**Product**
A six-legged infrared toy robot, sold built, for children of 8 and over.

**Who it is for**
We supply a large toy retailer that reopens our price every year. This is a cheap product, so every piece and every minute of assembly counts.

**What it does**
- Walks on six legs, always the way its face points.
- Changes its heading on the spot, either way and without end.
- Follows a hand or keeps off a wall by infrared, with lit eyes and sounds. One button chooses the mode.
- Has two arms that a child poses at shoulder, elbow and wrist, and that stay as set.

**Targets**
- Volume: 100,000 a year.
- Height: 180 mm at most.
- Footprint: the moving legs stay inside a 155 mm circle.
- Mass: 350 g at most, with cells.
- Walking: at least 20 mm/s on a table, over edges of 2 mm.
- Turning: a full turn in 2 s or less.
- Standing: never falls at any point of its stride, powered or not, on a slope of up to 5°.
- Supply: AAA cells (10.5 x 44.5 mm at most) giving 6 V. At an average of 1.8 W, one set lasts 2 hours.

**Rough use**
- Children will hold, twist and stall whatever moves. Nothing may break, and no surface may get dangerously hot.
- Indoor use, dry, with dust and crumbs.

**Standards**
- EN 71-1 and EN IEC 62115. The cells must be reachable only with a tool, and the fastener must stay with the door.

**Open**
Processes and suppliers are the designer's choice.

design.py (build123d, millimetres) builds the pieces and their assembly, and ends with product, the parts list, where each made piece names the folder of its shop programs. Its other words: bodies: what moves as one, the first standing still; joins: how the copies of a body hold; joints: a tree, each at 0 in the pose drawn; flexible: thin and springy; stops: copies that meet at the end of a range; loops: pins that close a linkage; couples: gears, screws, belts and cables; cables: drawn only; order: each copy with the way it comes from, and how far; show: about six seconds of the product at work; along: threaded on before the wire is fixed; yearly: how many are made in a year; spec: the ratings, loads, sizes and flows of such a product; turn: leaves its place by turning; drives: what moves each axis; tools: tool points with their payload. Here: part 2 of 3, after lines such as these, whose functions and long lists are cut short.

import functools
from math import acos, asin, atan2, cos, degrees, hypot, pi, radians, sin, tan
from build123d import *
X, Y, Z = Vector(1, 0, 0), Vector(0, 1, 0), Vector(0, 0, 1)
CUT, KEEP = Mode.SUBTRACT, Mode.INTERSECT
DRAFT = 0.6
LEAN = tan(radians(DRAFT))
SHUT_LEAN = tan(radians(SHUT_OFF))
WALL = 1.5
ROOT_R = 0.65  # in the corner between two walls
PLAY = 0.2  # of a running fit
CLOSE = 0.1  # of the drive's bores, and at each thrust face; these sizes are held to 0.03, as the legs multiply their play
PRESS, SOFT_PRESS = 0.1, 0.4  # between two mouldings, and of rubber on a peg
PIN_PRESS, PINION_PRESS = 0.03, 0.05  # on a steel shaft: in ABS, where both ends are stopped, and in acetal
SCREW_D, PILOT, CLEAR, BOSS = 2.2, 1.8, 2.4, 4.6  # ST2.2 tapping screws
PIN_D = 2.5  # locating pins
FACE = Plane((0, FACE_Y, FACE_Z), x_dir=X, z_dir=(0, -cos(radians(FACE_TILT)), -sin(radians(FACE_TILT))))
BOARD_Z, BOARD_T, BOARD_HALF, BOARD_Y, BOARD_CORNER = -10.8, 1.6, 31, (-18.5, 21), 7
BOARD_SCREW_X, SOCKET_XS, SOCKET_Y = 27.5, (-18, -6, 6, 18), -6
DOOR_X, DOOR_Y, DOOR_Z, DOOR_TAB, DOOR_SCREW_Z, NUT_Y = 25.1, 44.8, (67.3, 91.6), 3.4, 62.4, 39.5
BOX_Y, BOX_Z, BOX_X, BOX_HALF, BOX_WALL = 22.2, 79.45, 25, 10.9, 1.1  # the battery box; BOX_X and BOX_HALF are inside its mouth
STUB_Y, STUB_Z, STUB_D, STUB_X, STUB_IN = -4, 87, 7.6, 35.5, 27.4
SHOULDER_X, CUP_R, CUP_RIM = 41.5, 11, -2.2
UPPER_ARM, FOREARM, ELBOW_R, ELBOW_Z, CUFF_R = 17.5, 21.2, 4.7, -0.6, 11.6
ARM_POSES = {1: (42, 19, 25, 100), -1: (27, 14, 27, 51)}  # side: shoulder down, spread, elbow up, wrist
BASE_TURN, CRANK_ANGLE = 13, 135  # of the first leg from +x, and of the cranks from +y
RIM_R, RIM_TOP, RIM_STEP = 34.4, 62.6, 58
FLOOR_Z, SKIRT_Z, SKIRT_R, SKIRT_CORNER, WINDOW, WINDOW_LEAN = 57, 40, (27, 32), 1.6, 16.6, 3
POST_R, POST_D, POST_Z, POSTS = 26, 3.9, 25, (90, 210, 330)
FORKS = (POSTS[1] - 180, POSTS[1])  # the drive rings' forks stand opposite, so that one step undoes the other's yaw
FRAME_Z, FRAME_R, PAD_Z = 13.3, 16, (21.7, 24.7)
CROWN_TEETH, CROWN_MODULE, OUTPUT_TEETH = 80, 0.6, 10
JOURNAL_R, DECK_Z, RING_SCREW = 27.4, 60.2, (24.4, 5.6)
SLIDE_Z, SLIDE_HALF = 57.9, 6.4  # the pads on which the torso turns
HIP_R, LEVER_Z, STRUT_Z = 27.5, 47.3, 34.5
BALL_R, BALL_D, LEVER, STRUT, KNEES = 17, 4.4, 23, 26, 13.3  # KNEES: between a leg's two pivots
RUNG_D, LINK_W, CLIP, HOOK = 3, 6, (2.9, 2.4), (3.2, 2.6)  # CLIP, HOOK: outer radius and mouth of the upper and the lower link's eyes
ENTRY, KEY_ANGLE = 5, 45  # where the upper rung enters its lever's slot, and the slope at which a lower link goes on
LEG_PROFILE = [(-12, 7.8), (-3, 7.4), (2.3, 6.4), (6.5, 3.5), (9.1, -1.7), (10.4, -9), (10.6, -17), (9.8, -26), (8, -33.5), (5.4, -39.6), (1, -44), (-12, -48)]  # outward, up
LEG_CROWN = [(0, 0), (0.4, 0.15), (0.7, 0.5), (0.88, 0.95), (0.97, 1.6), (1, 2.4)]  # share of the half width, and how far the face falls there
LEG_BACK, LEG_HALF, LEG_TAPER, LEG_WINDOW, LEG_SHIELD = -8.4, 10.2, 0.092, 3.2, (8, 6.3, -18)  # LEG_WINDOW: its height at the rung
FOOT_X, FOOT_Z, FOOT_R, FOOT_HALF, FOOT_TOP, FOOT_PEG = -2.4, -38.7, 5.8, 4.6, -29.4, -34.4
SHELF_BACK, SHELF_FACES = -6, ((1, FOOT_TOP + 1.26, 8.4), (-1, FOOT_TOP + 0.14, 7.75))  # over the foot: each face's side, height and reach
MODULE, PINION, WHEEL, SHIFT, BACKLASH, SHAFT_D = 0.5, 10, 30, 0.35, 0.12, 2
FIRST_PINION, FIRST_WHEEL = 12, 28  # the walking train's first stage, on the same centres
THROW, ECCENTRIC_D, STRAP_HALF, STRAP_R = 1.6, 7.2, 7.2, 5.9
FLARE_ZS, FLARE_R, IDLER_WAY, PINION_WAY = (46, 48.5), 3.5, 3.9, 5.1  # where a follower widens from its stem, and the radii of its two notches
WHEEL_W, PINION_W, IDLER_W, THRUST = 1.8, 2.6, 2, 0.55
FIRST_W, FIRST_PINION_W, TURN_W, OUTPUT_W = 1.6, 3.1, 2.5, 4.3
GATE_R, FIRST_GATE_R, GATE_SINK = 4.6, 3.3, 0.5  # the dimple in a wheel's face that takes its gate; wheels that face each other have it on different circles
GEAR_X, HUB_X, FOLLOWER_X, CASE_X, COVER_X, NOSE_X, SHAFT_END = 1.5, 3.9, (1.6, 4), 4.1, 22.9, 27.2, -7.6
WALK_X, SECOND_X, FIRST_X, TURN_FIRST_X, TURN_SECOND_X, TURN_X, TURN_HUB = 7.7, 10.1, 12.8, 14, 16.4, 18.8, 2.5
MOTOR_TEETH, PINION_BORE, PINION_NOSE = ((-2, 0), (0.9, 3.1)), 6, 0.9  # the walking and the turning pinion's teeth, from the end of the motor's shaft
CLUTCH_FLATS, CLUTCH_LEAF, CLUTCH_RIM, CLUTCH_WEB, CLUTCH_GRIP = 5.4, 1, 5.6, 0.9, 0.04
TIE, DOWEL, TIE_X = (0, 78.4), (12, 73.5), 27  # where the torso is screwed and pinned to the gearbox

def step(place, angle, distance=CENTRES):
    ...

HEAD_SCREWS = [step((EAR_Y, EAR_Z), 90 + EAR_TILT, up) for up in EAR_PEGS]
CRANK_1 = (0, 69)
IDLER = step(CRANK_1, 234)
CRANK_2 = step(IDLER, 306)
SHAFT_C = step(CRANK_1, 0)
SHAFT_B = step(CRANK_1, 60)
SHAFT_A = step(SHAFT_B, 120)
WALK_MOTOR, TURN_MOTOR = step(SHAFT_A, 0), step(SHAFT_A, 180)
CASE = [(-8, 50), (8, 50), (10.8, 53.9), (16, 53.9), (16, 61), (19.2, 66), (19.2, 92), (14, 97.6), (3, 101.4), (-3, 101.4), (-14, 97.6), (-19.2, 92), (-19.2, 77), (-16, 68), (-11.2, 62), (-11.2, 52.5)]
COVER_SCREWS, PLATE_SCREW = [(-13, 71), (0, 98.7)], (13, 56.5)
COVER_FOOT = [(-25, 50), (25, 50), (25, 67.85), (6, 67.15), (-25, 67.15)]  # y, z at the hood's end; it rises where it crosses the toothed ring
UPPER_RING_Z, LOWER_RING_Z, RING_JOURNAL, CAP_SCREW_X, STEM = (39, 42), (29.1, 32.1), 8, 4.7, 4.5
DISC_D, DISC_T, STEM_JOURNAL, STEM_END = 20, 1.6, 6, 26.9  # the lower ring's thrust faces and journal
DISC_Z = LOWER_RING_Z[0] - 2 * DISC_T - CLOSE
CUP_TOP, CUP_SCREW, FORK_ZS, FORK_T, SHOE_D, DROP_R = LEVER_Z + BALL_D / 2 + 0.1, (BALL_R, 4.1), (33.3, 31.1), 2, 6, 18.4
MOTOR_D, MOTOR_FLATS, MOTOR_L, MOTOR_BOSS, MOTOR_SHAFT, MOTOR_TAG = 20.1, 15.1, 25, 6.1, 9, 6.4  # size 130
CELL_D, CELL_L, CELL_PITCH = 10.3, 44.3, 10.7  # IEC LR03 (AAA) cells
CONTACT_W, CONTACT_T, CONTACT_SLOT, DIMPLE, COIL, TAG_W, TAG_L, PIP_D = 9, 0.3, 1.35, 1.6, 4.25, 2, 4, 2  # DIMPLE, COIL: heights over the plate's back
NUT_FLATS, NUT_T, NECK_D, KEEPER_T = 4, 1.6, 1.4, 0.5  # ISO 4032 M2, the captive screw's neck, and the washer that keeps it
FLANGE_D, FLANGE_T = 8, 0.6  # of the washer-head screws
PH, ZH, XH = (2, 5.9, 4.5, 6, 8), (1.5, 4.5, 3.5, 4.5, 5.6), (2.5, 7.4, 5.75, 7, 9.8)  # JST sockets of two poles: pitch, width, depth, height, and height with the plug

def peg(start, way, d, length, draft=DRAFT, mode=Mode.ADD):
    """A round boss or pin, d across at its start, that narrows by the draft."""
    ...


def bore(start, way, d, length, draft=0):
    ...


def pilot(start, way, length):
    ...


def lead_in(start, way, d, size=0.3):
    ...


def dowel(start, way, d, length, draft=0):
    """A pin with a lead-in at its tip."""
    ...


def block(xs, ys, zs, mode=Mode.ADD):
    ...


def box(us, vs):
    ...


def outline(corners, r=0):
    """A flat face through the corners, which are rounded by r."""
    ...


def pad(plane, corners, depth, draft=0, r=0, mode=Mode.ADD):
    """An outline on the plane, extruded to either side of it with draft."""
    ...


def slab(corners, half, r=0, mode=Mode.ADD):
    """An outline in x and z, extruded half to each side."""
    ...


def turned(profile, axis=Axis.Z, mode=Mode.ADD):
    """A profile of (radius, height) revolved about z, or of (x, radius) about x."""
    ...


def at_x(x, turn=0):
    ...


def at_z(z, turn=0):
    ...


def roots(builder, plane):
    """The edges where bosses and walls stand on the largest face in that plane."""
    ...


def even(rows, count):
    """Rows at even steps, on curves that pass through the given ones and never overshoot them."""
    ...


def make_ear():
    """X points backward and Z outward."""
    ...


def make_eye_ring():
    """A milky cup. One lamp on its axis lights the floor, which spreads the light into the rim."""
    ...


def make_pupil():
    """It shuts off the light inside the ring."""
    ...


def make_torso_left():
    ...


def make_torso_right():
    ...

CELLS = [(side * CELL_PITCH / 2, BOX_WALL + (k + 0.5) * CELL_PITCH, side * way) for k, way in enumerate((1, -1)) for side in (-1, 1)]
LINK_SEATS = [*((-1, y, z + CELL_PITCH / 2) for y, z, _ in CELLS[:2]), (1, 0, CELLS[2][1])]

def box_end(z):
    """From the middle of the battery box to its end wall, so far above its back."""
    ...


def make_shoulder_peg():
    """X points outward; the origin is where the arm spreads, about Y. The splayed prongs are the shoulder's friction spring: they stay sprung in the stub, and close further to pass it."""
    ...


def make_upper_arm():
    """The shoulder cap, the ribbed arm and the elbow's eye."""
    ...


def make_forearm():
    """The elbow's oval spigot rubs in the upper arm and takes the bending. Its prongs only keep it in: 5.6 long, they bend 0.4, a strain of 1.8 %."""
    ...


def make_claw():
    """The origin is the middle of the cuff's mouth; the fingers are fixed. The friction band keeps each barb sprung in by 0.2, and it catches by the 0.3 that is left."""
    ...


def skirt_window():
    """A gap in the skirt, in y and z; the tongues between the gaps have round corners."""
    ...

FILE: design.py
def make_chassis_bowl():
    low, high = SKIRT_R
    under = FLOOR_Z - WALL
    with BuildPart() as bowl:
        turned([(0, SKIRT_Z), (low, SKIRT_Z), (high, under), (RIM_R - 1.2, under), (RIM_R - 1.1, RIM_STEP), (RIM_R, RIM_STEP), (RIM_R - 0.08, RIM_TOP), (0, RIM_TOP)])
        for angle, end in [*((a, POST_Z) for a in POSTS), (FORKS[0], 29)]:  # the short one guides the upper drive ring
            dowel((*step((0, 0), angle, POST_R), 47), -Z, POST_D + 2 * (47 - POST_Z) * LEAN, 47 - end, DRAFT)
        turned([(0, SKIRT_Z), (low - WALL, SKIRT_Z), (high - WALL, under), (high - WALL, FLOOR_Z), (RIM_R - 2.1, FLOOR_Z), (RIM_R - 2.1, RIM_STEP + 1), (RIM_R - 1.3, RIM_STEP + 1.2), (RIM_R - 1.2, RIM_TOP), (0, RIM_TOP)], mode=CUT)
        for k in range(6):
            pad(at_x(14, 60 * k), skirt_window(), 26, mode=CUT)
            pad(at_z(under, 60 * k), box((21.7, 31.2), (-WINDOW / 2 + 0.1, WINDOW / 2 - 0.1)), WALL, r=0.8)  # a shelf over each hip
            hip = step((0, 0), 60 * k, HIP_R)
            peg((*hip, under), -Z, 5.6, 2.3)
            bore((*hip, under - 2.3), Z, RUNG_D + PLAY, 4)
            lead_in((*hip, under - 2.3), Z, RUNG_D + PLAY, 0.5)
            place = at_z(under, 60 * k).from_local_coords(RING_SCREW)
            if k % 2:  # three radial slots centre the toothed ring by its pins, however much either moulding shrinks
                with BuildSketch(Plane(place, x_dir=(place.X, place.Y, 0), z_dir=Z)):
                    SlotOverall(PIN_D + 0.9, PIN_D + CLOSE)
                extrude(amount=WALL, mode=CUT)
            else:
                bore(place, Z, CLEAR + PLAY, WALL)
        for angle in POSTS:
            pilot((*step((0, 0), angle, POST_R), POST_Z), Z, 5.8)
    return bowl.part


def pad_way(turn, gap=0.0, height=6):
    """The gap in the toothed ring's flange over a pad, through which the mould forms it."""
    pad(at_z(FLOOR_Z, turn), box((JOURNAL_R - 2, JOURNAL_R + 6), (-SLIDE_HALF - 0.4 - gap, SLIDE_HALF + 0.4 + gap)), height, -4)


def make_toothed_ring():
    """The torso turns on its journal and its six pads, is kept down by the tabs between them, and is driven round its crown of teeth."""
    r, pitch = CROWN_MODULE * CROWN_TEETH / 2, CRANK_1[1] - CROWN_MODULE * OUTPUT_TEETH / 2
    root, tip = pitch - CROWN_MODULE * (1.25 + SHIFT), pitch + CROWN_MODULE * (1 - SHIFT)
    half = lambda z: (pi * CROWN_MODULE / 2 - 1.6 * BACKLASH) / 2 - (z - pitch + SHIFT * CROWN_MODULE) * tan(radians(20))
    with BuildPart() as tooth:
        pad(at_x(r - 1), [(-half(root), root), (half(root), root), (half(tip), tip), (-half(tip), tip)], 2.1)
    with BuildPart() as gaps:
        for k in range(6):
            pad_way(60 * k)
        bore((0, 0, FLOOR_Z), Z, 2 * JOURNAL_R - PLAY, 9, DRAFT)
    with BuildPart() as ring:
        turned([(r - 1.2, FLOOR_Z), (r, FLOOR_Z), (r + 0.05, DECK_Z), (JOURNAL_R - 1.25, DECK_Z), (JOURNAL_R - 1.2, FLOOR_Z), (JOURNAL_R - 0.05, FLOOR_Z), (JOURNAL_R, DECK_Z), (JOURNAL_R + 1.4, DECK_Z),
                (JOURNAL_R + 1.4, DECK_Z + 1.4), (r + 1.3, DECK_Z + 1.4), (r + 1.2, root), (r - 1.05, root)])
        add(gaps.part, mode=CUT)
        for k in range(6):
            pad(at_z(FLOOR_Z, 60 * k), box((JOURNAL_R - 1.15, JOURNAL_R + 2.2), (-SLIDE_HALF, SLIDE_HALF)), SLIDE_Z - FLOOR_Z, 20)
            place = at_z(FLOOR_Z, 60 * k).from_local_coords(RING_SCREW)
            peg(place + Z * 3.3, -Z, 2 * SCREW_D, 3.3)
            if k % 2:
                dowel(place, -Z, PIN_D, 1.4)
            else:
                peg(place + Z * 3.3, Z, 3.9, 3.3)  # covers the screw's tip
                pilot(place, Z, 5.6)
        with PolarLocations(0, CROWN_TEETH, 180 / CROWN_TEETH):
            add(tooth.part)
    return ring.part


def make_bottom_frame():
    low, high = PAD_Z
    with BuildPart() as frame:
        turned([(0, FRAME_Z), (FRAME_R - 1, FRAME_Z), (FRAME_R - 0.1, FRAME_Z + 0.9), (FRAME_R, FRAME_Z + 5), (FRAME_R - WALL, FRAME_Z + 5), (FRAME_R - WALL - 0.1, FRAME_Z + WALL), (0, FRAME_Z + WALL)])
        with BuildPart() as spoke:
            slab([(FRAME_R - 1, FRAME_Z + 2), (FRAME_R + 0.5, FRAME_Z + 2), (HIP_R - 3.5, low), (HIP_R - 2.5, low), (HIP_R - 2.5, high), (HIP_R - 3.5, high), (FRAME_R + 0.5, FRAME_Z + 5), (FRAME_R - 1, FRAME_Z + 5)], 2)
            pad(at_x(0), [(-1.6, high), (-1.4, FRAME_Z), (1.4, FRAME_Z), (1.6, high)], HIP_R, mode=KEEP)
            peg((HIP_R, 0, high), -Z, 8.2, high - low, 1)
            peg((HIP_R, 0, high), Z, 5.8, 2.3, 1)
        with PolarLocations(0, 6):
            add(spoke.part)
        for angle in POSTS:
            plane = at_z(high, angle)
            hip = step((0, 0), 30, HIP_R)
            pad(plane, [(hip[0] + 2, -hip[1]), (POST_R + 2, 0), (hip[0] + 2, hip[1]), (hip[0] - 1.6, hip[1]), (POST_R - 2, 0), (hip[0] - 1.6, -hip[1])], low - high, 1)
            post = step((0, 0), angle, POST_R)
            peg((*post, high), -Z, 7.4, high - low, 1)
            peg((*post, high), Z, 6.4, 2.4, 1)
            bore((*post, POST_Z), Z, POST_D + 0.15, 3)
            lead_in((*post, high + 2.4), -Z, POST_D + 0.15, 0.5)
            bore((*post, low), Z, CLEAR, 4)
            bore((*post, low), Z, 4.6, POST_Z - WALL - low)
        for k in range(6):
            hip = step((0, 0), 60 * k, HIP_R)
            bore((*hip, low), Z, RUNG_D + PLAY, 6)
            bore((*hip, low), Z, 5.4, 1.6)
            lead_in((*hip, high + 2.3), -Z, RUNG_D + PLAY, 0.5)
    return frame.part


# Legs. X points outward
def make_hip_post():
    """It turns about z, and carries both links on its rungs."""
    inner = LINK_W / 2 + PLAY
    with BuildPart() as post:
        pad(at_x(-1.8), box((-inner - 1.5, inner + 1.5), (28.8, 53.1)), 3.6, r=1.5)
        pad(at_x(-2), box((-inner, inner), (30.6, 51.3)), 4, mode=CUT)
        for z in (LEVER_Z, STRUT_Z):
            peg((0, -inner, z), Y, RUNG_D, 2 * inner, 0)
            for side in (-1, 1):
                peg((0, side * inner, z), Y * side, 5.4, 1.8, 0)
        for side in (-1, 1):  # flats let the lower link on, outside its working angles
            flat = [step(step((0, STRUT_Z), KEY_ANGLE, side * v), KEY_ANGLE + 90, u) for u, v in box((-2, 2), (HOOK[1] / 2 - 0.05, 2))]
            slab(flat, inner, mode=CUT)
        dowel((0, 0, 53.1), Z, RUNG_D, 3.5)
        peg((0, 0, 27.1), Z, 4.6, 2.2, 0)
        dowel((0, 0, 27.1), -Z, RUNG_D, 3.4)
    return post.part


def clip(x, angle, r, mouth):
    """An eye for a rung, open at that angle from the link's length."""
    peg((x, -LINK_W / 2, 0), Y, 2 * r, LINK_W, 0)
    bore((x, -LINK_W / 2, 0), Y, RUNG_D + PLAY, LINK_W)
    half = [(0, mouth / 2), (1.5, mouth / 2), (r + 0.1, mouth / 2 + 0.9)]
    slab([step(step((x, 0), angle, u), angle + 90, v) for u, v in (*half, *((u, -v) for u, v in half[::-1]))], LINK_W, mode=CUT)


def make_upper_link():
    """The lever: its ball sits in a drive ring, and its slot rocks and slides on the hip's upper rung."""
    ball, slot = BALL_R - HIP_R, (RUNG_D + PLAY) / 2
    with BuildPart() as link:
        slab([(-6, -2.6), (-4.5, -4.5), (6.8, -4.5), (8.8, -3.2), (11, -2.5), (LEVER - 1, -2.5), (LEVER - 1, 2.5), (11, 2.5), (8, 3.1), (-4, 3.1), (-6, 1.4)], LINK_W / 2)
        slab(box((-3.7, ENTRY + slot), (-slot, slot)), LINK_W, slot - 0.05, CUT)
        slab(box((ENTRY - slot, ENTRY + slot), (0, 4)), LINK_W, mode=CUT)  # the rung goes in here, beyond its working stroke
        clip(LEVER, 12, *CLIP)
        pad(at_z(1.2), box((8.8, LEVER - 4.2), (-1.6, 1.6)), -6, -DRAFT, 0.4, CUT)
        pad(at_z(-1.3), [(ball, -0.8), (-5.5, -1.5), (-5.5, 1.5), (ball, 0.8)], 2.6)
        with Locations((ball, 0, 0)):
            Sphere(BALL_D / 2)
    return link.part


def make_lower_link():
    """The strut. Both its hooks open downward, across the pull and push that it carries."""
    with BuildPart() as link:
        slab(box((1, STRUT - 1), (-2.5, 2.5)), LINK_W / 2)
        for x in (0, STRUT):
            clip(x, -90, *HOOK)
        for start in (4.2, STRUT / 2 + 0.6):
            pad(at_z(-3), box((start, start + STRUT / 2 - 4.8), (-1.6, 1.6)), 6, -DRAFT, 0.4, CUT)
    return link.part


@functools.cache
def leg_body(wall=0.0):
    """The shell's crowned outside, lofted from flank to flank; with a wall, so much smaller."""
    crown = [(10 * way * share, sink) for way in (-1, 1) for share, sink in LEG_CROWN[::way]]
    sections = []
    for across, sink in even(crown[:5] + crown[6:], 21):
        flat = [(-12 + (x + 12) * (1 - (sink + wall) / 22) - 0.1 * wall, -27 + (z + 27) * (1 - (sink + wall) / 35)) for x, z in LEG_PROFILE]
        points = [Vector(x, across / 10 * (LEG_HALF - wall + LEG_TAPER * z - 0.02 * x), z) for x, z in flat]
        sections.append(Wire([Edge.make_spline(points, parameters=[0, 8, 13, 18, 24, 31, 39, 48, 56, 63, 69, 82]), Edge.make_line(points[-1], points[0])]))
    return Solid.make_loft(sections)


def leg_side():
    """What is kept of the shell, seen from the side: its open back and its toe are cut to this line."""
    back, toe = LEG_BACK, FOOT_Z - FOOT_R + 1.4
    with BuildSketch() as side:
        with BuildLine():
            Line((back, 1.2), (back, toe + 6.6))
            ThreePointArc((back, toe + 6.6), (back + 6.6, toe), (back + 10, toe + 1))
            Polyline((back + 10, toe + 1), (20, toe + 12), (20, 20), (-3, 20), (-3, 4.6), (back + 2.6, 4.2))
            ThreePointArc((back + 2.6, 4.2), (back + 0.7, 3.1), (back, 1.2))
        make_face()
    return side.face()


def foot_way(gap=0.0):
    """The opening where the foot stands out, under a round tongue."""
    half, top = FOOT_HALF + 0.1 + gap, FOOT_Z + 1.4 + gap
    with BuildSketch() as opening:
        with BuildLine():
            Polyline((-half, top), (-half, -50), (half, -50), (half, top))
            ThreePointArc((half, top), (0, top - 1.8), (-half, top))
        make_face()
    return opening.face()


def foot_shelf():
    """The foot bears on it. Each face is the floor of a pocket whose round corners run into the shell's wall."""
    with BuildPart() as shelf:
        block((SHELF_BACK, 10), (-9, 9), (FOOT_TOP - 1, FOOT_TOP + 2.4))
        for way, z, nose in SHELF_FACES:
            half = LEG_HALF + LEG_TAPER * (z + way) - 1.2
            with BuildPart() as pocket:
                with BuildSketch(Plane((0, 0, z), x_dir=(1, 0, way * LEAN), z_dir=(-LEAN, 0, way))):
                    with BuildLine():
                        front = ThreePointArc((nose - 1, 0.15 - half), (nose, 0), (nose - 1, half - 0.15))
                        Polyline(front @ 1, (-9, half + 0.2), (-9, -half - 0.2), front @ 0)
                    make_face()
                    fillet(vertices(), 1.3)
                extrude(amount=3)
                fillet(pocket.faces().sort_by(Axis.Z)[::way][0].edges(), 1)
            add(pocket.part, mode=CUT)
    return shelf.part


def leg_window(z):
    """The way from a rung out through the shell. Its roof and sill lean, as the mould's blade shuts on the core there."""
    ends = [(x, LINK_W / 2 + PLAY + 0.55 + x * LEAN, LEG_WINDOW / 2 + x * SHUT_LEAN) for x in (0, 13)]
    return Solid.make_loft([at_x(x) * outline(box((-wide, wide), (z - high, z + high))).outer_wire() for x, wide, high in ends], ruled=True)


def make_leg_shell():
    """The origin is the upper pivot."""
    inner, (top, low, end) = LINK_W / 2 + PLAY, LEG_SHIELD
    with BuildPart() as shield:
        with BuildSketch(at_x(-4)):
            with BuildLine():
                Polyline((-low, end), (-top, 12), (top, 12), (low, end))
                ThreePointArc((low, end), (0, end - low + 0.3), (-low, end))
            make_face()
        extrude(amount=17, taper=1)
        add(leg_body(-0.9), mode=KEEP)
        add(leg_body(0.45), mode=CUT)
    with BuildPart() as chevrons:
        for z in (-30.5, -35):
            half = LEG_HALF + LEG_TAPER * z + 1
            pad(at_x(5.2), [(0, z), (half, z + half / 2), (half, z + half / 2 + 1.2), (0, z + 1.2), (-half, z + half / 2 + 1.2), (-half, z + half / 2)], 10)
        add(leg_body(0.45), mode=CUT)
    with BuildPart() as room:
        add(leg_body(1.3))
        for side in (-1, 1):  # cheeks for the rungs
            pad(at_x(-2.4), box(sorted((side * (inner + 0.5), side * (inner + 1.5))), (-KNEES - 2.6, 10)), 14, -DRAFT, 0.45, CUT)
        skin = room.faces().sort_by(SortBy.AREA)[-1]
        fillet([edge for edge in skin.edges() if inner < abs(edge.center().Y) < inner + 2 and edge.center().X > 0], ROOT_R)
        add(foot_shelf(), mode=CUT)
        pad(at_x(-14), foot_way(), 24)
        bore((FOOT_X + FOOT_R - 7.4, 0, FOOT_PEG), X, 3 - 2 * 7.4 * LEAN, 12, -DRAFT)  # peg for the foot
    with BuildPart() as shell:
        add(leg_body())
        add(shield.part)
        add(chevrons.part, mode=CUT)
        add(room.part, mode=CUT)
        slab(leg_side(), 15, mode=KEEP)
        for z in (0, -KNEES):
            add(leg_window(z), mode=CUT)
            peg((0, -inner - 1, z), Y, RUNG_D, 2 * inner + 2, 0)
            for side in (-1, 1):  # pads keep the link in the middle of its rung
                pad(Plane.XZ.offset(side * inner), box((-1.9, 1.9), (z - LEG_WINDOW / 2 + 0.05, z + LEG_WINDOW / 2 - 0.05)), side, r=0.6)
    return shell.part


def make_foot():
    with BuildPart() as foot:
        with BuildSketch(Plane.XZ):
            with Locations((FOOT_X, FOOT_Z)):
                Circle(FOOT_R)
            add(outline([(FOOT_X - FOOT_R, FOOT_Z), (FOOT_X + FOOT_R, FOOT_Z), (FOOT_X + FOOT_R, FOOT_TOP + 0.08), (FOOT_X, FOOT_TOP + 0.15), (FOOT_X - FOOT_R + 0.3, FOOT_TOP)]))
        extrude(amount=FOOT_HALF + 0.1, both=True)
        fillet([e for e in foot.edges() if e.geom_type == GeomType.CIRCLE or abs(e.center().Y) > 4 and e.center().Z < FOOT_TOP - 1], 1.2)
        flank = [(FOOT_X - 7, FOOT_HALF - 0.08), (FOOT_X, FOOT_HALF), (FOOT_X + 7, FOOT_HALF - 0.08)]  # draft
        pad(at_z(-50), [*flank, *((x, -y) for x, y in flank[::-1])], 25, mode=KEEP)
        bore((FOOT_X + FOOT_R, 0, FOOT_PEG), -X, 3 - SOFT_PRESS, 7.5, DRAFT)
        pad(at_x(FOOT_X + FOOT_R), box((-3, 3), (FOOT_Z - 0.3, FOOT_Z + 1.7)), -9.4, DRAFT, 0.6, CUT)  # cored out behind the shell
    return foot.part


# Walking drive. Followers and rings are drawn at the middle of their stroke
def socket(place, base):
    """A hollow stalk with a cup for an upper link's ball, which the head of a screw beside it keeps in."""
    plane = at_z(0, place)
    centre, screw = plane.from_local_coords((BALL_R, 0)), plane.from_local_coords(CUP_SCREW)
    peg(centre + Z * CUP_TOP, -Z, 6.6, CUP_TOP - base, -DRAFT)
    peg(screw + Z * CUP_TOP, -Z, BOSS, CUP_TOP - base, -DRAFT)
    bore(centre + Z * base, Z, 4.4, LEVER_Z - 3.6 - base, DRAFT)
    bore(screw + Z * base, Z, 2, CUP_TOP - 7.6 - base, DRAFT)
    pilot(screw + Z * CUP_TOP, -Z, 6.6)
    add(Solid.make_sphere(BALL_D / 2 + 0.1, Plane(centre + Z * LEVER_Z), angle2=0), mode=CUT)
    bore(centre + Z * LEVER_Z, Z, BALL_D + 0.2, 3)
    pad(plane.offset(LEVER_Z - 1.9), [(BALL_R, -1.15), (BALL_R + 4.5, -2.9), (BALL_R + 4.5, 2.9), (BALL_R, 1.15)], 5, -DRAFT, mode=CUT)


def fork(angle, start, z, shank):
    """It holds a shoe that slides on a post of the bowl, so that the ring doesn't turn with the torso. The shoe snaps in between two nibs."""
    gap, plane = SHOE_D / 2 + 0.1, at_z(z - FORK_T / 2, angle)
    reach, mouth = gap + THROW + PLAY, SHOE_D / 2 - 0.3
    right, left = ([(start, y), (18.5, y), (22, side * (gap + 2.3)), (25, side * (gap + 2.3)), (POST_R + 4.4, side * (gap + 1))] for y, side in zip(shank, (-1, 1)))
    pad(plane, right + left[::-1], FORK_T)
    pad(plane, box((POST_R - reach, POST_R + reach), (-gap, gap)), FORK_T, r=gap - 0.1, mode=CUT)
    half = [(POST_R, mouth), (POST_R + 3.7, mouth), (POST_R + 5, mouth + 0.7)]
    pad(plane, [*half, *((x, -y) for x, y in half[::-1])], FORK_T, mode=CUT)


def make_guide_shoe():
    groove, bore_r = FORK_T / 2 + 0.1, POST_D / 2 + 0.22
    with BuildPart() as shoe:
        half = [(SHOE_D / 2, groove), (3.9, groove + 0.02), (3.9, groove + 0.8), (bore_r + 0.3, groove + 0.85), (bore_r, groove + 0.55)]
        turned([*half, *((r, -z) for r, z in half[::-1])])
    return shoe.part


def make_upper_drive_ring():
    low, high = UPPER_RING_Z
    with BuildPart() as ring:
        pad(at_z(low), [step((0, 0), a, 19.8) for a in (0, 120, 240)], high - low, r=2)
        pad(at_z(low, FORKS[0]), box((9, DROP_R), (-5.8, 1.3)), high - low)
        pad(at_z(low, FORKS[0]), box((15.2, DROP_R + 0.1), (-2.6, 1.3)), FORK_ZS[0] - FORK_T / 2 - low, DRAFT)
        pad(at_z(FORK_ZS[0] + FORK_T / 2, FORKS[0]), box((DROP_R, 31), (-3, 3)), 8, -2, mode=CUT)
        fork(FORKS[0], 15.3, FORK_ZS[0], (-2.6, 1.3))
        for angle in (0, 120, 240):
            socket(angle, low)
        bore((0, 0, low), Z, 2 * RING_JOURNAL + PLAY, high - low)
    return ring.part

def make_lower_drive_ring():
    """Its wide hub stands on the thrust disc, so that the tall stalks don't rock it."""
    (low, high), shank = LOWER_RING_Z, (-1.3, 3.9)
    with BuildPart() as ring:
        peg((0, 0, low), Z, 12, high - low, 0)
        peg((0, 0, low), -Z, DISC_D, DISC_T, 0)
        fork(FORKS[1], 3.5, FORK_ZS[1], shank)
        pad(at_z(low, FORKS[1]), box((3.5, DISC_D / 2 + 0.6), shank), high - low)
        for angle in (60, 180, 300):
            pad(at_z(low, angle), box((0, BALL_R), (-2.5, 2.5)), high - low)
        for angle in (60, 180, 300):
            socket(angle, low)
        bore((0, 0, low - DISC_T), Z, STEM_JOURNAL + PLAY, 6)
        lead_in((0, 0, high), -Z, STEM_JOURNAL + PLAY)
    return ring.part


def make_thrust_disc():
    """It is screwed to the end of the lower follower, and carries the lower ring."""
    with BuildPart() as disc:
        peg((0, 0, DISC_Z), Z, DISC_D, DISC_T, 0)
        bore((0, 0, STEM_END), Z, STEM_JOURNAL + CLOSE, DISC_T)
        bore((0, 0, DISC_Z), Z, CLEAR, DISC_T)
    return disc.part


def follower_plate(x, bottom, stem):
    """Two straps round the eccentrics; the lower hole is a slot. The ring's load hangs beside the plate, so it is as wide as the idler and the walk gear allow."""
    r = ECCENTRIC_D / 2 + CLOSE / 2
    side = [(stem / 2, bottom), (stem / 2, FLARE_ZS[0]), (STRAP_HALF, FLARE_ZS[1]), (STRAP_HALF, IDLER[1]), (STRAP_R, CRANK_1[1])]
    with BuildSketch() as plate:
        add(outline([*side, *((-y, z) for y, z in side[::-1])]))
        fillet(vertices().group_by(Axis.Y)[1], FLARE_R)
        with Locations(CRANK_1):
            Circle(STRAP_R)
        for place, room in ((IDLER, IDLER_WAY), (SHAFT_C, PINION_WAY)):
            with Locations(place):
                Circle(room, mode=CUT)
        with Locations(CRANK_1):
            Circle(r, mode=CUT)
        with Locations(CRANK_2):
            SlotCenterToCenter(0.4, 2 * r, rotation=90, mode=CUT)
    pad(at_x(x), plate.face(), FOLLOWER_X[1] - FOLLOWER_X[0])


def stem_way(end):
    """Room for the lower follower's stem, which moves against the upper one by twice the throw."""
    half = STEM / 2 + 2 * THROW + 0.3
    return [(end, -half), (end, half), (-12, half + 0.15), (-12, -half - 0.15)]


def make_upper_follower():
    x, seat = FOLLOWER_X[0], UPPER_RING_Z[1] + CLOSE
    with BuildPart() as follower:
        for way in (-1, 1):
            pad(at_x(x), box((-9.2, 9.2), (seat, seat + 1.5)), 11.5 * way, DRAFT)
        peg((0, 0, 30), Z, 18.8, 20, 0, KEEP)
        pad(at_z(30), stem_way(x), 20, mode=CUT)
        follower_plate(x, seat + 0.5, 7.6)
        pad(at_x(x), box((-2.2, 2.2), (seat + 0.5, seat + 5.6)), CAP_SCREW_X + 2.2 - x, DRAFT)
        for side in (-1, 1):  # tenons locate the cap
            block(FOLLOWER_X, (side * 3.3, side * 5.2), (seat - 1.2, seat + 0.5))
        pilot((CAP_SCREW_X, 0, seat - 1), Z, 7)
    return follower.part


def make_ring_cap():
    """The upper ring's journal and thrust flange."""
    low, seat = UPPER_RING_Z[0] - CLOSE, UPPER_RING_Z[1] + CLOSE
    with BuildPart() as cap:
        turned([(0, seat), (RING_JOURNAL - 0.4, seat), (RING_JOURNAL, seat - 0.5), (RING_JOURNAL, low), (9.6, low), (9.6, low - 1.2), (6.95, low - 1.2), (6.9, seat - 1.3), (0, seat - 1.3)])
        pad(at_z(low - 2), stem_way(0.3 - FOLLOWER_X[0]), 7, -DRAFT, mode=CUT)
        for side in (-1, 1):
            block((FOLLOWER_X[0] - 0.05, FOLLOWER_X[1] + 0.05), (side * 3.25, side * 5.25), (seat - 1.3, seat), CUT)
        bore((CAP_SCREW_X, 0, seat), -Z, CLEAR, 1.3)
    return cap.part


def make_lower_follower():
    seat = LOWER_RING_Z[1] + CLOSE
    with BuildPart() as follower:
        for depth in (-5.2, 2.6):
            pad(Plane.YZ, box((-5.4, 5.4), (seat, seat + 1.8)), depth, DRAFT)
        peg((0, 0, 30), Z, 11, 10, 0, KEEP)
        follower_plate(-FOLLOWER_X[1], seat + 1, STEM)
        pad(at_x(-FOLLOWER_X[1]), box((-STEM / 2, STEM / 2), (seat + 1, 48.1)), -1.1, 2)  # the load hangs beside the plate: a rib stiffens the stem
        dowel((0, 0, seat + 0.5), -Z, STEM_JOURNAL, seat + 0.5 - STEM_END)
        pilot((0, 0, STEM_END), Z, 6)
    return follower.part


# Gears. They turn about Z, with a tooth on +X
@functools.cache
def teeth(count, module=MODULE):
    """Involute teeth of 20 degrees; pinions are shifted out and wheels in."""
    shift, angle, pitch = SHIFT if count < 17 else -SHIFT, radians(20), module * count / 2
    base, root, tip = pitch * cos(angle), pitch - module * (1.25 - shift), pitch + module * (min(0.9, 1 - shift / 3) + shift)
    involute = lambda a: tan(a) - a
    half = lambda r: degrees((pi * module / 2 + 2 * shift * module * tan(angle) - BACKLASH / 2) / (2 * pitch) + involute(angle) - involute(acos(min(base / r, 1))))
    radii = [root, pitch - 0.1 * module, tip] if count > 17 else [root, base, (base + tip) / 2, tip]
    edges = []
    for k in range(count):
        flanks = [[step((0, 0), 360 * k / count + side * half(r), r) for r in radii] for side in (-1, 1)]
        for flank in flanks:
            edges += [Edge.make_three_point_arc(*flank[-3:]), *([Edge.make_line(*flank[:2])] if len(flank) > 3 else [])]
        edges += [Edge.make_line(flanks[0][-1], flanks[1][-1]), Edge.make_line(flanks[1][0], step((0, 0), 360 * (k + 1) / count - half(root), root))]
    return Face(Wire(edges))


def compound_wheel(count=WHEEL, width=WHEEL_W, gate=GATE_R, hub=THRUST):
    pad(Plane.XY, teeth(count), width)
    if hub:
        peg((0, 0, 0), -Z, 3.9, hub, 0)
    bore((gate, 0, 0), Z, 2.4, GATE_SINK, 20)


def shaft_hole(length):
    bore((0, 0, -length), Z, SHAFT_D + CLOSE, 2 * length)


def make_reduction_gear():
    with BuildPart() as gear:
        compound_wheel()
        pad(at_z(WHEEL_W), teeth(PINION), PINION_W)
        shaft_hole(5)
    return gear.part


def make_first_gear():
    with BuildPart() as gear:
        compound_wheel(FIRST_WHEEL, FIRST_W, FIRST_GATE_R)
        pad(at_z(FIRST_W), teeth(PINION), FIRST_PINION_W)
        shaft_hole(5)
    return gear.part


def make_walk_gear():
    """Its long pinion reaches through the middle plate to the upper crank. It runs on a boss of the cover, and its sunk gate stays 0.6 off the next wheel."""
    with BuildPart() as gear:
        compound_wheel(hub=0)
        pad(at_z(WHEEL_W), teeth(PINION), 7.4)
        shaft_hole(10)
    return gear.part


def make_turn_gear():
    """The wheel of the waist's slip clutch: two leaves grip the octagon of the turn pinion, and click over its corners at 30 to 40 mN m."""
    flat = CLUTCH_FLATS / 2 - CLUTCH_GRIP
    with BuildPart() as gear:
        pad(Plane.XY, teeth(WHEEL), TURN_W)
        bore((0, 0, 0), Z, 2 * CLUTCH_RIM, TURN_W)
        for side in (-1, 1):
            block((-5.2, 5.2), (side * flat, side * (flat + CLUTCH_LEAF)), (0, TURN_W))
        block((-CLUTCH_RIM, CLUTCH_RIM), (-1.7, 1.7), (0, CLUTCH_WEB))
        peg((0, 0, CLUTCH_WEB), -Z, 3.7, TURN_HUB + CLUTCH_WEB, 0)
        shaft_hole(4)
    return gear.part


def make_turn_pinion():
    """It runs round the toothed ring."""
    corner, length = CLUTCH_FLATS / 2 / cos(pi / 8), TURN_W - CLUTCH_WEB - CLOSE
    with BuildPart() as gear:
        pad(Plane.XY, teeth(OUTPUT_TEETH, CROWN_MODULE), OUTPUT_W)
        octagon = [step((0, 0), 22.5 + 45 * k, corner) for k in range(8)]
        pad(Plane.XY, octagon, 0.3 - length)
        pad(at_z(0.3 - length), octagon, -0.3, 30)
        shaft_hole(5)
    return gear.part


def make_crank_gear():
    """A wheel with an eccentric on each face, half a turn apart."""
    with BuildPart() as gear:
        pad(at_z(-GEAR_X), teeth(WHEEL), 2 * GEAR_X)
        for side in (-1, 1):
            peg((side * THROW, 0, side * GEAR_X), Z * side, ECCENTRIC_D, HUB_X - GEAR_X - 0.3, 0)
            peg((side * THROW, 0, side * (HUB_X - 0.3)), Z * side, ECCENTRIC_D, 0.3, 45)
            bore((side * 3, 0, side * 4), -Z * side, 2, 4.2)
        bore((THROW, GATE_R / 2, HUB_X), -Z, 1.7, GATE_SINK, 20)
        shaft_hole(4)
    return gear.part


def make_idler_gear():
    """Its teeth are narrower than the cranks', so that the followers pass over them with all end float taken up."""
    with BuildPart() as gear:
        pad(at_z(-IDLER_W / 2), teeth(PINION), IDLER_W)
        for side in (-1, 1):
            peg((0, 0, side * IDLER_W / 2), Z * side, 3.6, HUB_X - IDLER_W / 2, 0)
            dowel((0, 0, side * HUB_X), Z * side, PIN_D - 0.1, 1.7)
    return gear.part


def pressed_pinion(count, span):
    """The origin is the end of the motor's shaft, on which the blind bore bottoms."""
    pad(at_z(span[0]), teeth(count), span[1] - span[0])
    peg((0, 0, span[0]), -Z, 3.8, PINION_BORE + span[0], DRAFT)
    peg((0, 0, span[0]), Z, 3.8, max(PINION_NOSE, span[1]) - span[0], 0)
    bore((0, 0, 0), -Z, SHAFT_D - PINION_PRESS, PINION_BORE)
    lead_in((0, 0, -PINION_BORE), Z, SHAFT_D - PINION_PRESS)


def make_motor_pinion():
    with BuildPart() as gear:
        pressed_pinion(PINION, MOTOR_TEETH[1])
    return gear.part


def make_first_pinion():
    with BuildPart() as gear:
        pressed_pinion(FIRST_PINION, MOTOR_TEETH[0])
    return gear.part


# Gearbox
def motor_outline(gap):
    with BuildSketch() as shape:
        Circle(MOTOR_D / 2 + gap)
        Rectangle(MOTOR_FLATS + 2 * gap, 30, mode=KEEP)
    return shape.face()


def make_motor_case():
    back, motor_end = -CASE_X - WALL, CASE_X - MOTOR_L
    with BuildPart() as case:
        pad(at_x(-CASE_X), CASE, -WALL, r=1)
        for ys, zs in (((-10.9, -9.6), (53, 62)), ((9.2, 10.5), (53, 63))):  # guards beside the cranks
            pad(at_x(-CASE_X), box(ys, zs), 2 * CASE_X, DRAFT)
        pad(at_x(-CASE_X), box((10, PLATE_SCREW[0]), (PLATE_SCREW[1] - 2.2, PLATE_SCREW[1] + 2.2)), 2 * CASE_X, DRAFT)
        for place in (*COVER_SCREWS, PLATE_SCREW):
            peg((-CASE_X, *place), X, BOSS + 0.2, 2 * CASE_X)
            pilot((CASE_X, *place), -X, 7.5)
        peg((-CASE_X, *SHAFT_C), X, 4.4, CASE_X - GEAR_X - PLAY)
        for place, end in ((SHAFT_A, motor_end), (TIE, -TIE_X)):
            peg((back, *place), -X, BOSS, back - end)
            pilot((end, *place), X, 6.4)
            bore((-CASE_X, *place), -X, 2.2, -end - CASE_X - 7.6, DRAFT)
        peg((back, *DOWEL), -X, 4.2, COVER_X + back)
        dowel((-COVER_X, *DOWEL), -X, PIN_D, 3)
        for place in (WALK_MOTOR, TURN_MOTOR):
            pad(at_x(back), Pos(*place) * motor_outline(0.08), WALL, mode=CUT)
        for place, end in ((CRANK_1, SHAFT_END), (CRANK_2, SHAFT_END), (SHAFT_C, back)):  # blind seats
            peg((back, *place), -X, 4.1, back - end + 1)
            bore((end, *place), X, SHAFT_D - PIN_PRESS, 7)
        bore((back, *IDLER), X, PIN_D + 0.1, WALL)
    return case.part


def make_middle_plate():
    face = CASE_X + WALL
    with BuildPart() as plate:
        pad(at_x(CASE_X), CASE, WALL, r=1)
        for place, end in ((CRANK_1, TURN_X - TURN_HUB - CLOSE), (SHAFT_A, FIRST_X - FIRST_W - FIRST_PINION_W - CLOSE)):  # spacers for the turn gear and the first wheel
            peg((face, *place), X, 4.1, end - face)
        for place, d in ((WALK_MOTOR, MOTOR_BOSS + 0.1), (TURN_MOTOR, MOTOR_BOSS + 0.1), (SHAFT_C, 7), (IDLER, PIN_D + 0.1), (SHAFT_A, SHAFT_D - PIN_PRESS), (SHAFT_B, SHAFT_D - PIN_PRESS),
                         (CRANK_1, SHAFT_D + 0.05), *((p, CLEAR) for p in (*COVER_SCREWS, PLATE_SCREW))):
            bore((CASE_X, *place), X, d, 14)
        peg((face, *CRANK_2), X, 4.1, 2.1)  # a blind seat, a cap and a lug stop three shafts' ends
        bore((CASE_X, *CRANK_2), X, SHAFT_D + 0.05, 2.6)
        peg((CASE_X, *SHAFT_A), -X, 4.1, 1)
        pad(at_x(CASE_X), [step(step(SHAFT_B, 60, u), 150, v) for u, v in box((-2.2, -0.25), (-1.8, 1.8))], -1)
    return plate.part


def cover_outline(wall):
    corners = [(-9.9, 58), (19.7, 58), (19.7, 74), (15.4, 80), (15.4, 91), (5.5, 96.2), (-5.5, 96.2), (-15.4, 91), (-15.4, 81), (-9.9, 76)]
    return Face(outline(corners, 2.5).outer_wire().offset_2d(-wall)) if wall else outline(corners, 2.5)


def under_cover():
    """The air under the gear cover, which is open over the toothed ring. Its edge leans, as the mould's halves shut on each other there."""
    return Solid.make_loft([Pos(0, 0, (x - NOSE_X) * SHUT_LEAN) * (at_x(x) * outline(COVER_FOOT).outer_wire()) for x in (0, 30)], ruled=True)


def make_gear_cover():
    face, stack = CASE_X + WALL, WHEEL_W + PINION_W
    bosses = [(SHAFT_A, TURN_FIRST_X + stack + PLAY, 24.4), (SHAFT_B, TURN_SECOND_X + stack + CLOSE, 24.4), (SHAFT_C, WALK_X + CLOSE, 14.8)]  # place, thrust face, floor of the seat
    with BuildPart() as room:
        pad(at_x(face), cover_outline(1.3), COVER_X - 1.4 - face, DRAFT)
        fillet(room.edges().group_by(Axis.X)[-1], ROOT_R)
        peg((COVER_X - 1.4, *CRANK_1), X, 9.6, NOSE_X - COVER_X, 1)
        fillet(room.edges().group_by(Axis.X)[-1], ROOT_R)
    with BuildPart() as cover:
        pad(at_x(face), cover_outline(0), COVER_X - face, DRAFT)
        fillet(cover.edges().group_by(Axis.X)[-1], ROOT_R + 1.3)
        peg((COVER_X - 0.5, *CRANK_1), X, 12, NOSE_X - COVER_X + 0.5, 1)  # hood over the turning pinion
        fillet([*roots(cover, at_x(COVER_X)), *cover.edges().group_by(Axis.X)[-1]], ROOT_R)
        add(room.part, mode=CUT)
        bore((NOSE_X - 1.4, *CRANK_1), X, 5.6, GATE_SINK)  # a groove round the pinion's thrust collar clears its gate
        peg((NOSE_X - 1.4, *CRANK_1), X, 3, GATE_SINK, 0)
        for (y, z), ys, zs in zip(COVER_SCREWS, ((-15.6, -9.4), (-2.7, 2.7)), ((68.2, 73.8), (95.5, 101.3))):
            pad(at_x(face), box(ys, zs), WALL, r=0.4)
            bore((face, y, z), X, CLEAR, WALL)
        for place, end, _ in bosses:  # they keep the gears in their tracks
            peg((COVER_X - 1, *place), -X, 4.1, COVER_X - 1 - end)
        for place in (SHAFT_A, SHAFT_B):
            peg((COVER_X, *place), X, 4.2, 2.5)
        pad(at_x(COVER_X), [(TIE[0], TIE[1] - 1.2), (SHAFT_B[0], SHAFT_B[1] - 1.2), (SHAFT_B[0], SHAFT_B[1] + 1.2), (TIE[0], TIE[1] + 1.2)], 2.5)
        peg((NOSE_X, *CRANK_1), X, 4.2, 1.5)
        peg((COVER_X, *TIE), X, BOSS, TIE_X - COVER_X)
        dowel((COVER_X, *DOWEL), X, PIN_D, 3)
        add(under_cover(), mode=CUT)
        pilot((TIE_X, *TIE), -X, 5.6)
        for place, start, end in (*bosses, (CRANK_1, NOSE_X - 1.4, NOSE_X + 0.5)):
            bore((start, *place), X, SHAFT_D + 0.05, end - start)
    return cover.part


# Bought parts
def make_screw(length=6.5):
    with BuildPart() as screw:
        turned([(0, -length), (0.2, -length), (SCREW_D / 2, 1.76 - length), (SCREW_D / 2, 0), (2.1, 0), (2.1, 1.05), (1.4, 1.8), (0, 1.8)])
        for turn in (0, 90):
            pad(at_z(0.9, turn), box((-1.1, 1.1), (-0.25, 0.25)), 1, mode=CUT)
    return screw.part


def make_washer_head_screw():
    with BuildPart() as screw:
        turned([(0, -6), (0.2, -6), (SCREW_D / 2, -4.5), (SCREW_D / 2, 0), (FLANGE_D / 2, 0), (FLANGE_D / 2, FLANGE_T), (2.1, FLANGE_T), (2, 1.3), (1.3, 1.8), (0, 1.8)])
        for turn in (0, 90):
            pad(at_z(0.9, turn), box((-1.1, 1.1), (-0.25, 0.25)), 1, mode=CUT)
    return screw.part


def make_shaft(length):
    with BuildPart() as shaft:
        Cylinder(SHAFT_D / 2, length, align=(Align.CENTER, Align.CENTER, Align.MIN))
        chamfer(shaft.edges().filter_by(GeomType.CIRCLE), 0.2)
    return shaft.part


def make_spacer():
    with BuildPart() as sleeve:
        peg((0, 0, 0), Z, 4, 5, 0)
        bore((0, 0, 0), Z, 2.2, 5)
    return sleeve.part


def make_motor():
    """Its front lies on z = 0 and its flats face x."""
    with BuildPart() as motor:
        pad(Plane.XY, motor_outline(0), 5 - MOTOR_L)
        fillet(motor.faces().sort_by(Axis.Z)[-1].edges(), 0.9)
        pad(at_z(5 - MOTOR_L), motor_outline(-0.5), -5)
        peg((0, 0, 0), Z, MOTOR_BOSS, 1.6, 0)
        bore((0, 0, 1.6), -Z, SHAFT_D + 0.04, 4.2)
        peg((0, 0, -MOTOR_L), -Z, MOTOR_BOSS, 1.5, 0)
        for side in (-1, 1):
            block((-1, 1), (side * MOTOR_TAG, side * (MOTOR_TAG + 0.4)), (-MOTOR_L - 3, -MOTOR_L))  # solder tags
    return motor.part


def make_capacitor():
    """A ceramic disc whose leads reach the motor's tags."""
    with BuildPart() as disc:
        peg((0, 0, -0.9), Z, 4, 1.8, 0)
        peg((0, -MOTOR_TAG, 0), Y, 0.5, 2 * MOTOR_TAG, 0)
    return disc.part


def make_motor_shaft():
    with BuildPart() as shaft:
        dowel((0, 0, -2.5), Z, SHAFT_D, MOTOR_SHAFT + 2.5)
    return shaft.part


def contact_plate(poles, tag=0):
    """A plate in x and y, with a dimple for each plus pole (1) and a conical spring for each minus pole (-1), which is drawn a few tenths into its cell."""
    half = (CONTACT_W + (len(poles) - 1) * CELL_PITCH) / 2
    block((-half, half), (-CONTACT_W / 2, CONTACT_W / 2), (0, CONTACT_T))
    for u, v in box((0.5 - half, half - 0.5), (0.5 - CONTACT_W / 2, CONTACT_W / 2 - 0.5)):  # sprung tabs that bear on the rails
        block((u - 0.3, u + 0.3), (v - 0.3, v + 0.3), (0, CONTACT_SLOT - 0.15))
    for k, pole in enumerate(poles):
        middle = (CONTACT_W / 2 - half + k * CELL_PITCH, 0, CONTACT_T)
        if pole > 0:
            peg(middle, Z, 4.4, DIMPLE - CONTACT_T, 25)
        else:
            peg(middle, Z, 6.6, COIL - CONTACT_T, 20)
            bore(middle, Z, 5.6, COIL - CONTACT_T, 20)
    if tag:
        block((-CONTACT_W / 2 - tag, 0), (-TAG_W / 2, TAG_W / 2), (0, CONTACT_T))
        back = -CELLS[0][1] - 0.05
        slab([(back, 0.1), (back, -0.35), (back - 1.2, 0), (back - 1.2, 0.1)], TAG_W / 4)  # a lance that snaps behind the box
    else:
        peg((0, 0, 0), -Z, PIP_D, 0.35, 30)


def make_link_contact():
    with BuildPart() as contact:
        contact_plate((-1, 1))
    return contact.part


def make_plus_contact():
    with BuildPart() as contact:
        contact_plate((1,), TAG_L)
    return contact.part


def make_minus_contact():
    with BuildPart() as contact:
        contact_plate((-1,), TAG_L)
    return contact.part


def make_ribbon():
    """It is glued to the back of the box, and lies round the cells; its free end lifts them out."""
    top, side, t = DOOR_Y - BOX_Y - 0.1, CELL_PITCH / 2 + CELL_D / 2 + 0.02, 0.12
    with BuildPart() as ribbon:
        pad(at_x(-4), [(1 - side, BOX_WALL), (side + t - 1, BOX_WALL), (side + t, BOX_WALL + 1), (side + t, top), (0, top), (0, top - t), (side, top - t), (side, BOX_WALL + 1), (side - 1, BOX_WALL + t), (1 - side, BOX_WALL + t)], 8)
    return ribbon.part


def make_captive_screw():
    with BuildPart() as screw:
        turned([(0, -8), (0.8, -8), (1, -7.8), (1, -5), (NECK_D / 2, -5), (NECK_D / 2, 0), (2, 0), (2, 0.9), (1.3, 1.6), (0, 1.6)])
        for turn in (0, 90):
            pad(at_z(0.8, turn), box((-1.1, 1.1), (-0.25, 0.25)), 1, mode=CUT)
    return screw.part


def make_retaining_washer():
    """It dishes as the screw's thread is pushed through; it then runs loose on the neck, and keeps the screw in the cover."""
    with BuildPart() as ring:
        peg((0, 0, 0), Z, 4.2, KEEPER_T, 0)
        bore((0, 0, 0), Z, NECK_D + CLOSE, KEEPER_T)
    return ring.part


def make_nut():
    with BuildPart() as nut:
        pad(Plane.XY, [step((0, 0), 60 * k, NUT_FLATS / 3 ** 0.5) for k in range(6)], NUT_T)
        bore((0, 0, 0), Z, 2, NUT_T)
    return nut.part


def make_cell():
    with BuildPart() as cell:
        turned([(0, 0), (4.75, 0), (CELL_D / 2, 0.5), (CELL_D / 2, 42.6), (4.75, 43.1), (1.85, 43.1), (1.85, CELL_L), (0, CELL_L)])
    return cell.part


def make_speaker():
    """Its rim's front lies on z = 0."""
    with BuildPart() as speaker:
        turned([(0, -4), (5, -4), (5, -2.5), (7.7, -2.5), (8.1, -1), (10, -1), (10, 0), (8.4, 0), (8.4, -0.3), (7.2, -0.3), (3.6, -1.2), (0, -0.4)])
        block((-1.9, 1.9), (-7, -5.3), (-3.1, -2.5))  # solder pads
    return speaker.part


def make_lens(d):
    """A leaded infrared emitter or receiver of d across, its flange on z = 0."""
    tip = 1.7 * d + 0.1
    with BuildPart() as lens:
        peg((0, 0, 0), Z, d + 0.8, 1, 0)
        peg((0, 0, 1), Z, d, tip - 1, 0)
        fillet(lens.edges().sort_by(Axis.Z)[-1], d / 2 - 0.1)
    return lens.part


def make_switch():
    with BuildPart() as body:
        block((-3, 3), (-3, 3), (0, 3.5))
        bore((0, 0, 3.5), -Z, 3.7, 1.05)
        block((-2.55, 2.55), (-0.62, 0.62), (2.45, 3.2), CUT)
        for y in (-2.25, 2.25):
            block((-4.5, 4.5), (y - 0.35, y + 0.35), (0, 0.3))  # terminals
    return body.part


def make_switch_plunger():
    with BuildPart() as plunger:
        peg((0, 0, 2.7), Z, 3.5, 1.6, 0)
        block((-2.5, 2.5), (-0.6, 0.6), (2.7, 3.2))  # lugs under the switch's lid
    return plunger.part


def make_socket(series=PH):
    """A keyed, upright JST socket of that series."""
    _, width, depth, height, _ = series
    x, y = width / 2, depth / 2
    with BuildPart() as header:
        block((-x, x), (-y, y), (0, height))
        block((0.55 - x, x - 0.55), (0.55 - y, y - 0.55), (1.8, height), CUT)
        block((-0.5, 0.5), (1, y), (2.5, height), CUT)
    return header.part


def make_plug(series=PH):
    """Its housing, standing in the socket."""
    _, width, depth, height, top = series
    x, y = width / 2, depth / 2
    with BuildPart() as plug:
        block((0.53 - x, x - 0.53), (0.53 - y, y - 0.53), (1.8, height))
        block((0.05 - x, x - 0.05), (0.05 - y, y - 0.05), (height, top))
        block((-0.45, 0.45), (y - 0.55, y - 0.05), (2.8, height))
    return plug.part


def along_x(x, place, way=1, angle=0):
    return Plane((x, *place), x_dir=(0, *step((0, 0), angle, 1)), z_dir=X * way).location


def along_y(y, z):
    return Plane((0, y, z), x_dir=X, z_dir=Y).location


def contact_place(end, y, z, along):
    return BOX * Pos(end * box_end(z), y, z) * Rot(0, end * DRAFT, 0) * Plane((0, 0, 0), x_dir=along, z_dir=-X * end).location


def aim(start, way):
    return Plane(start, z_dir=way).location


def bearing(start, end):
    return degrees(atan2(end[1] - start[1], end[0] - start[0]))


def meshed(place, angle, count, other, other_count):
    """The angle of a tooth of the other gear, so that it meshes with the one at place."""
    line = bearing(place, other)
    return line + 180 + (180 - count * (angle - line)) / other_count


def train(last, angle, places):
    """From a wheel back through compound gears to the motor's pinion: the angle of each."""
    angles = []
    for place in places:
        angle, last = meshed(last, angle, WHEEL, place, PINION), place
        angles.append(angle)
    return angles


def leg_places(k):
    """Hip post, upper link, lower link and shell of leg k."""
    ball, post = (RINGS[k % 2] * Pos(*step((0, 0), 60 * k, BALL_R), LEVER_Z)).position, step((0, 0), BASE_TURN + 60 * k, HIP_R)
    hip, reach = Pos(*post) * Rot(0, 0, bearing((ball.X, ball.Y), post)), hypot(post[0] - ball.X, post[1] - ball.Y)
    pitch = bearing((-reach, ball.Z), (0, LEVER_Z))
    centre = step((-reach, ball.Z), pitch, HIP_R - BALL_R)
    upper = step(centre, pitch, LEVER)
    span = hypot(upper[0], upper[1] - STRUT_Z)
    slope = bearing((0, STRUT_Z), upper) - degrees(acos((span ** 2 + STRUT ** 2 - KNEES ** 2) / (2 * span * STRUT)))
    lower = step((0, STRUT_Z), slope, STRUT)
    tilt = bearing(upper, lower) + 90
    return [hip, *(hip * Pos(x, 0, z) * Rot(0, -angle, 0) for (x, z), angle in ((centre, pitch), ((0, STRUT_Z), slope), (upper, tilt)))]


def arm_places(side):
    """Peg, upper arm, forearm and claw on that side."""
    down, spread, elbow, wrist = ARM_POSES[side]
    shoulder = Pos(side * SHOULDER_X, STUB_Y, STUB_Z) * Rot(down, 0, 0) * Plane((0, 0, 0), x_dir=X * side, z_dir=-Y).location
    upper = shoulder * Rot(0, spread - 90, 0) * Rot(180, 0, 0)
    fore = upper * Pos(UPPER_ARM, 0, 0) * Rot(0, 0, -side * elbow)
    return shoulder, upper, fore, fore * Pos(FOREARM, 0, 0) * Rot(-side * wrist, 0, 0)


BASE = Rot(0, 0, BASE_TURN)
FOLLOWERS = [Pos(0, *step((0, 0), CRANK_ANGLE, side * THROW)) for side in (1, -1)]
RINGS = [place * Rot(0, 0, bearing((0, place.position.Y), step((0, 0), BASE_TURN + angle, POST_R)) - angle) for place, angle in zip(FOLLOWERS, FORKS)]
LEGS = [leg_places(k) for k in range(6)]
ARMS = [arm_places(side) for side in (1, -1)]
WALK = train(CRANK_1, CRANK_ANGLE, (SHAFT_C, SHAFT_B, SHAFT_A))
TURN_ANGLE = BASE_TURN * CROWN_TEETH / OUTPUT_TEETH - 90
TURN = train(CRANK_1, TURN_ANGLE, (SHAFT_B, SHAFT_A, TURN_MOTOR))
REDUCTION = [along_x(SECOND_X, SHAFT_B, -1, WALK[1]), along_x(TURN_SECOND_X, SHAFT_B, 1, TURN[0]), along_x(TURN_FIRST_X, SHAFT_A, 1, TURN[1])]
BOX = along_y(BOX_Y, BOX_Z)
LINKS = [contact_place(*seat, along) for seat, along in zip(LINK_SEATS, (Z * CELLS[0][2], Z * CELLS[1][2], -Y))]
SOCKETS = [FACE.location * Pos(x, SOCKET_Y, BOARD_Z - BOARD_T) * Rot(0, 180, 0) for x in SOCKET_XS]
SHOES = [BASE * Pos(*step((0, 0), angle, POST_R), z + place.position.Z) for angle, z, place in zip(FORKS, FORK_ZS, FOLLOWERS)]
MOTOR_END = CASE_X - MOTOR_L
SCREWS = [
    along_x(CASE_X + WALL, PLATE_SCREW),  # middle plate
    *(along_x(side * (TIE_X + WALL), TIE, side) for side in (1, -1)),  # torso
    *(BASE * aim(at_z(FLOOR_Z - WALL, a).from_local_coords(RING_SCREW), -Z) for a in (0, 120, 240)),  # toothed ring
    FOLLOWERS[0] * aim((CAP_SCREW_X, 0, UPPER_RING_Z[1] + CLOSE - 1.3), -Z),  # upper ring
    *(BASE * aim((*step((0, 0), a, POST_R), POST_Z - WALL), -Z) for a in POSTS),  # bottom frame
    *(FACE.location * aim((side * BOARD_SCREW_X, 0, BOARD_Z - BOARD_T), -Z) for side in (1, -1)),  # board
    *(along_x(WALL, place) for place in HEAD_SCREWS),  # head
]
WASHER_HEADS = [
    *(RINGS[k % 2] * Rot(0, 0, 60 * k) * Pos(*CUP_SCREW, CUP_TOP) for k in range(6)),  # balls
    along_x(MOTOR_END, SHAFT_A, -1),  # motors
    FOLLOWERS[1] * aim((0, 0, DISC_Z), -Z),  # lower ring
]

if __name__ == "__main__":
    hip_post, upper_link, lower_link, leg_shell, foot = make_hip_post(), make_upper_link(), make_lower_link(), make_leg_shell(), make_foot()
    shoulder_peg, upper_arm, forearm, claw, ear, eye_ring = make_shoulder_peg(), make_upper_arm(), make_forearm(), make_claw(), make_ear(), make_eye_ring()
    reduction_gear, crank_gear, motor, motor_shaft = make_reduction_gear(), make_crank_gear(), make_motor(), make_motor_shaft()
    screw, long_screw, washer_head, shaft, capacitor, shoe = make_screw(), make_screw(9.5), make_washer_head_screw(), make_shaft(20), make_capacitor(), make_guide_shoe()
    cell, link_contact, pupil, emitter, receiver, header, plug = make_cell(), make_link_contact(), make_pupil(), make_lens(5), make_lens(3), make_socket(), make_plug()
    assembly = Compound(children=[
        BASE * make_chassis_bowl(),  # Chassis bowl
        BASE * make_toothed_ring(),  # Toothed ring
        BASE * make_bottom_frame(),  # Bottom frame
        *[leg[0] * hip_post for leg in LEGS],  # Hip post
        *[leg[1] * upper_link for leg in LEGS],  # Upper link
        *[leg[2] * lower_link for leg in LEGS],  # Lower link
        *[leg[3] * leg_shell for leg in LEGS],  # Leg shell
        *[leg[3] * foot for leg in LEGS],  # Foot
        RINGS[0] * make_upper_drive_ring(),  # Upper drive ring
        RINGS[1] * make_lower_drive_ring(),  # Lower drive ring
        *[place * shoe for place in SHOES],  # Guide shoe
        FOLLOWERS[0] * make_upper_follower(),  # Upper follower
        FOLLOWERS[0] * make_ring_cap(),  # Ring cap
        FOLLOWERS[1] * make_lower_follower(),  # Lower follower
        FOLLOWERS[1] * make_thrust_disc(),  # Thrust disc

        Location() * make_motor_case(),  # Motor case
        Location() * make_middle_plate(),  # Middle plate
        Location() * make_gear_cover(),  # Gear cover
        *[along_x(0, place, 1, CRANK_ANGLE) * crank_gear for place in (CRANK_1, CRANK_2)],  # Crank gear
        along_x(0, IDLER, 1, meshed(CRANK_1, CRANK_ANGLE, WHEEL, IDLER, PINION)) * make_idler_gear(),  # Idler gear
        along_x(WALK_X, SHAFT_C, -1, WALK[0]) * make_walk_gear(),  # Walk gear
        along_x(TURN_X, CRANK_1, 1, TURN_ANGLE) * make_turn_gear(),  # Turn gear
        along_x(TURN_X + TURN_W, CRANK_1, 1, TURN_ANGLE) * make_turn_pinion(),  # Turn pinion
        *[place * reduction_gear for place in REDUCTION],  # Reduction gear
        along_x(FIRST_X, SHAFT_A, -1, WALK[2]) * make_first_gear(),  # First gear
        along_x(CASE_X + MOTOR_SHAFT, WALK_MOTOR, 1, meshed(SHAFT_A, WALK[2], FIRST_WHEEL, WALK_MOTOR, FIRST_PINION)) * make_first_pinion(),  # First pinion
        along_x(CASE_X + MOTOR_SHAFT, TURN_MOTOR, 1, TURN[2]) * make_motor_pinion(),  # Motor pinion
        *[along_x(CASE_X, place) * motor for place in (WALK_MOTOR, TURN_MOTOR)],  # Motor
        *[along_x(CASE_X, place) * motor_shaft for place in (WALK_MOTOR, TURN_MOTOR)],  # Motor shaft
        *[along_x(MOTOR_END - 2.6, place) * capacitor for place in (WALK_MOTOR, TURN_MOTOR)],  # Suppression capacitor
        *[along_x(x, place) * shaft for x, place in ((CASE_X, SHAFT_A), (CASE_X, SHAFT_B), (-CASE_X - WALL, SHAFT_C))],  # Gear shaft
        along_x(SHAFT_END, CRANK_1) * make_shaft(35),  # Long shaft
        along_x(SHAFT_END, CRANK_2) * make_shaft(14),  # Short shaft
        along_x(SECOND_X + THRUST + CLOSE, SHAFT_B) * make_spacer(),  # Spacer
        Location() * make_torso_left(),  # Torso left
        Location() * make_torso_right(),  # Torso right
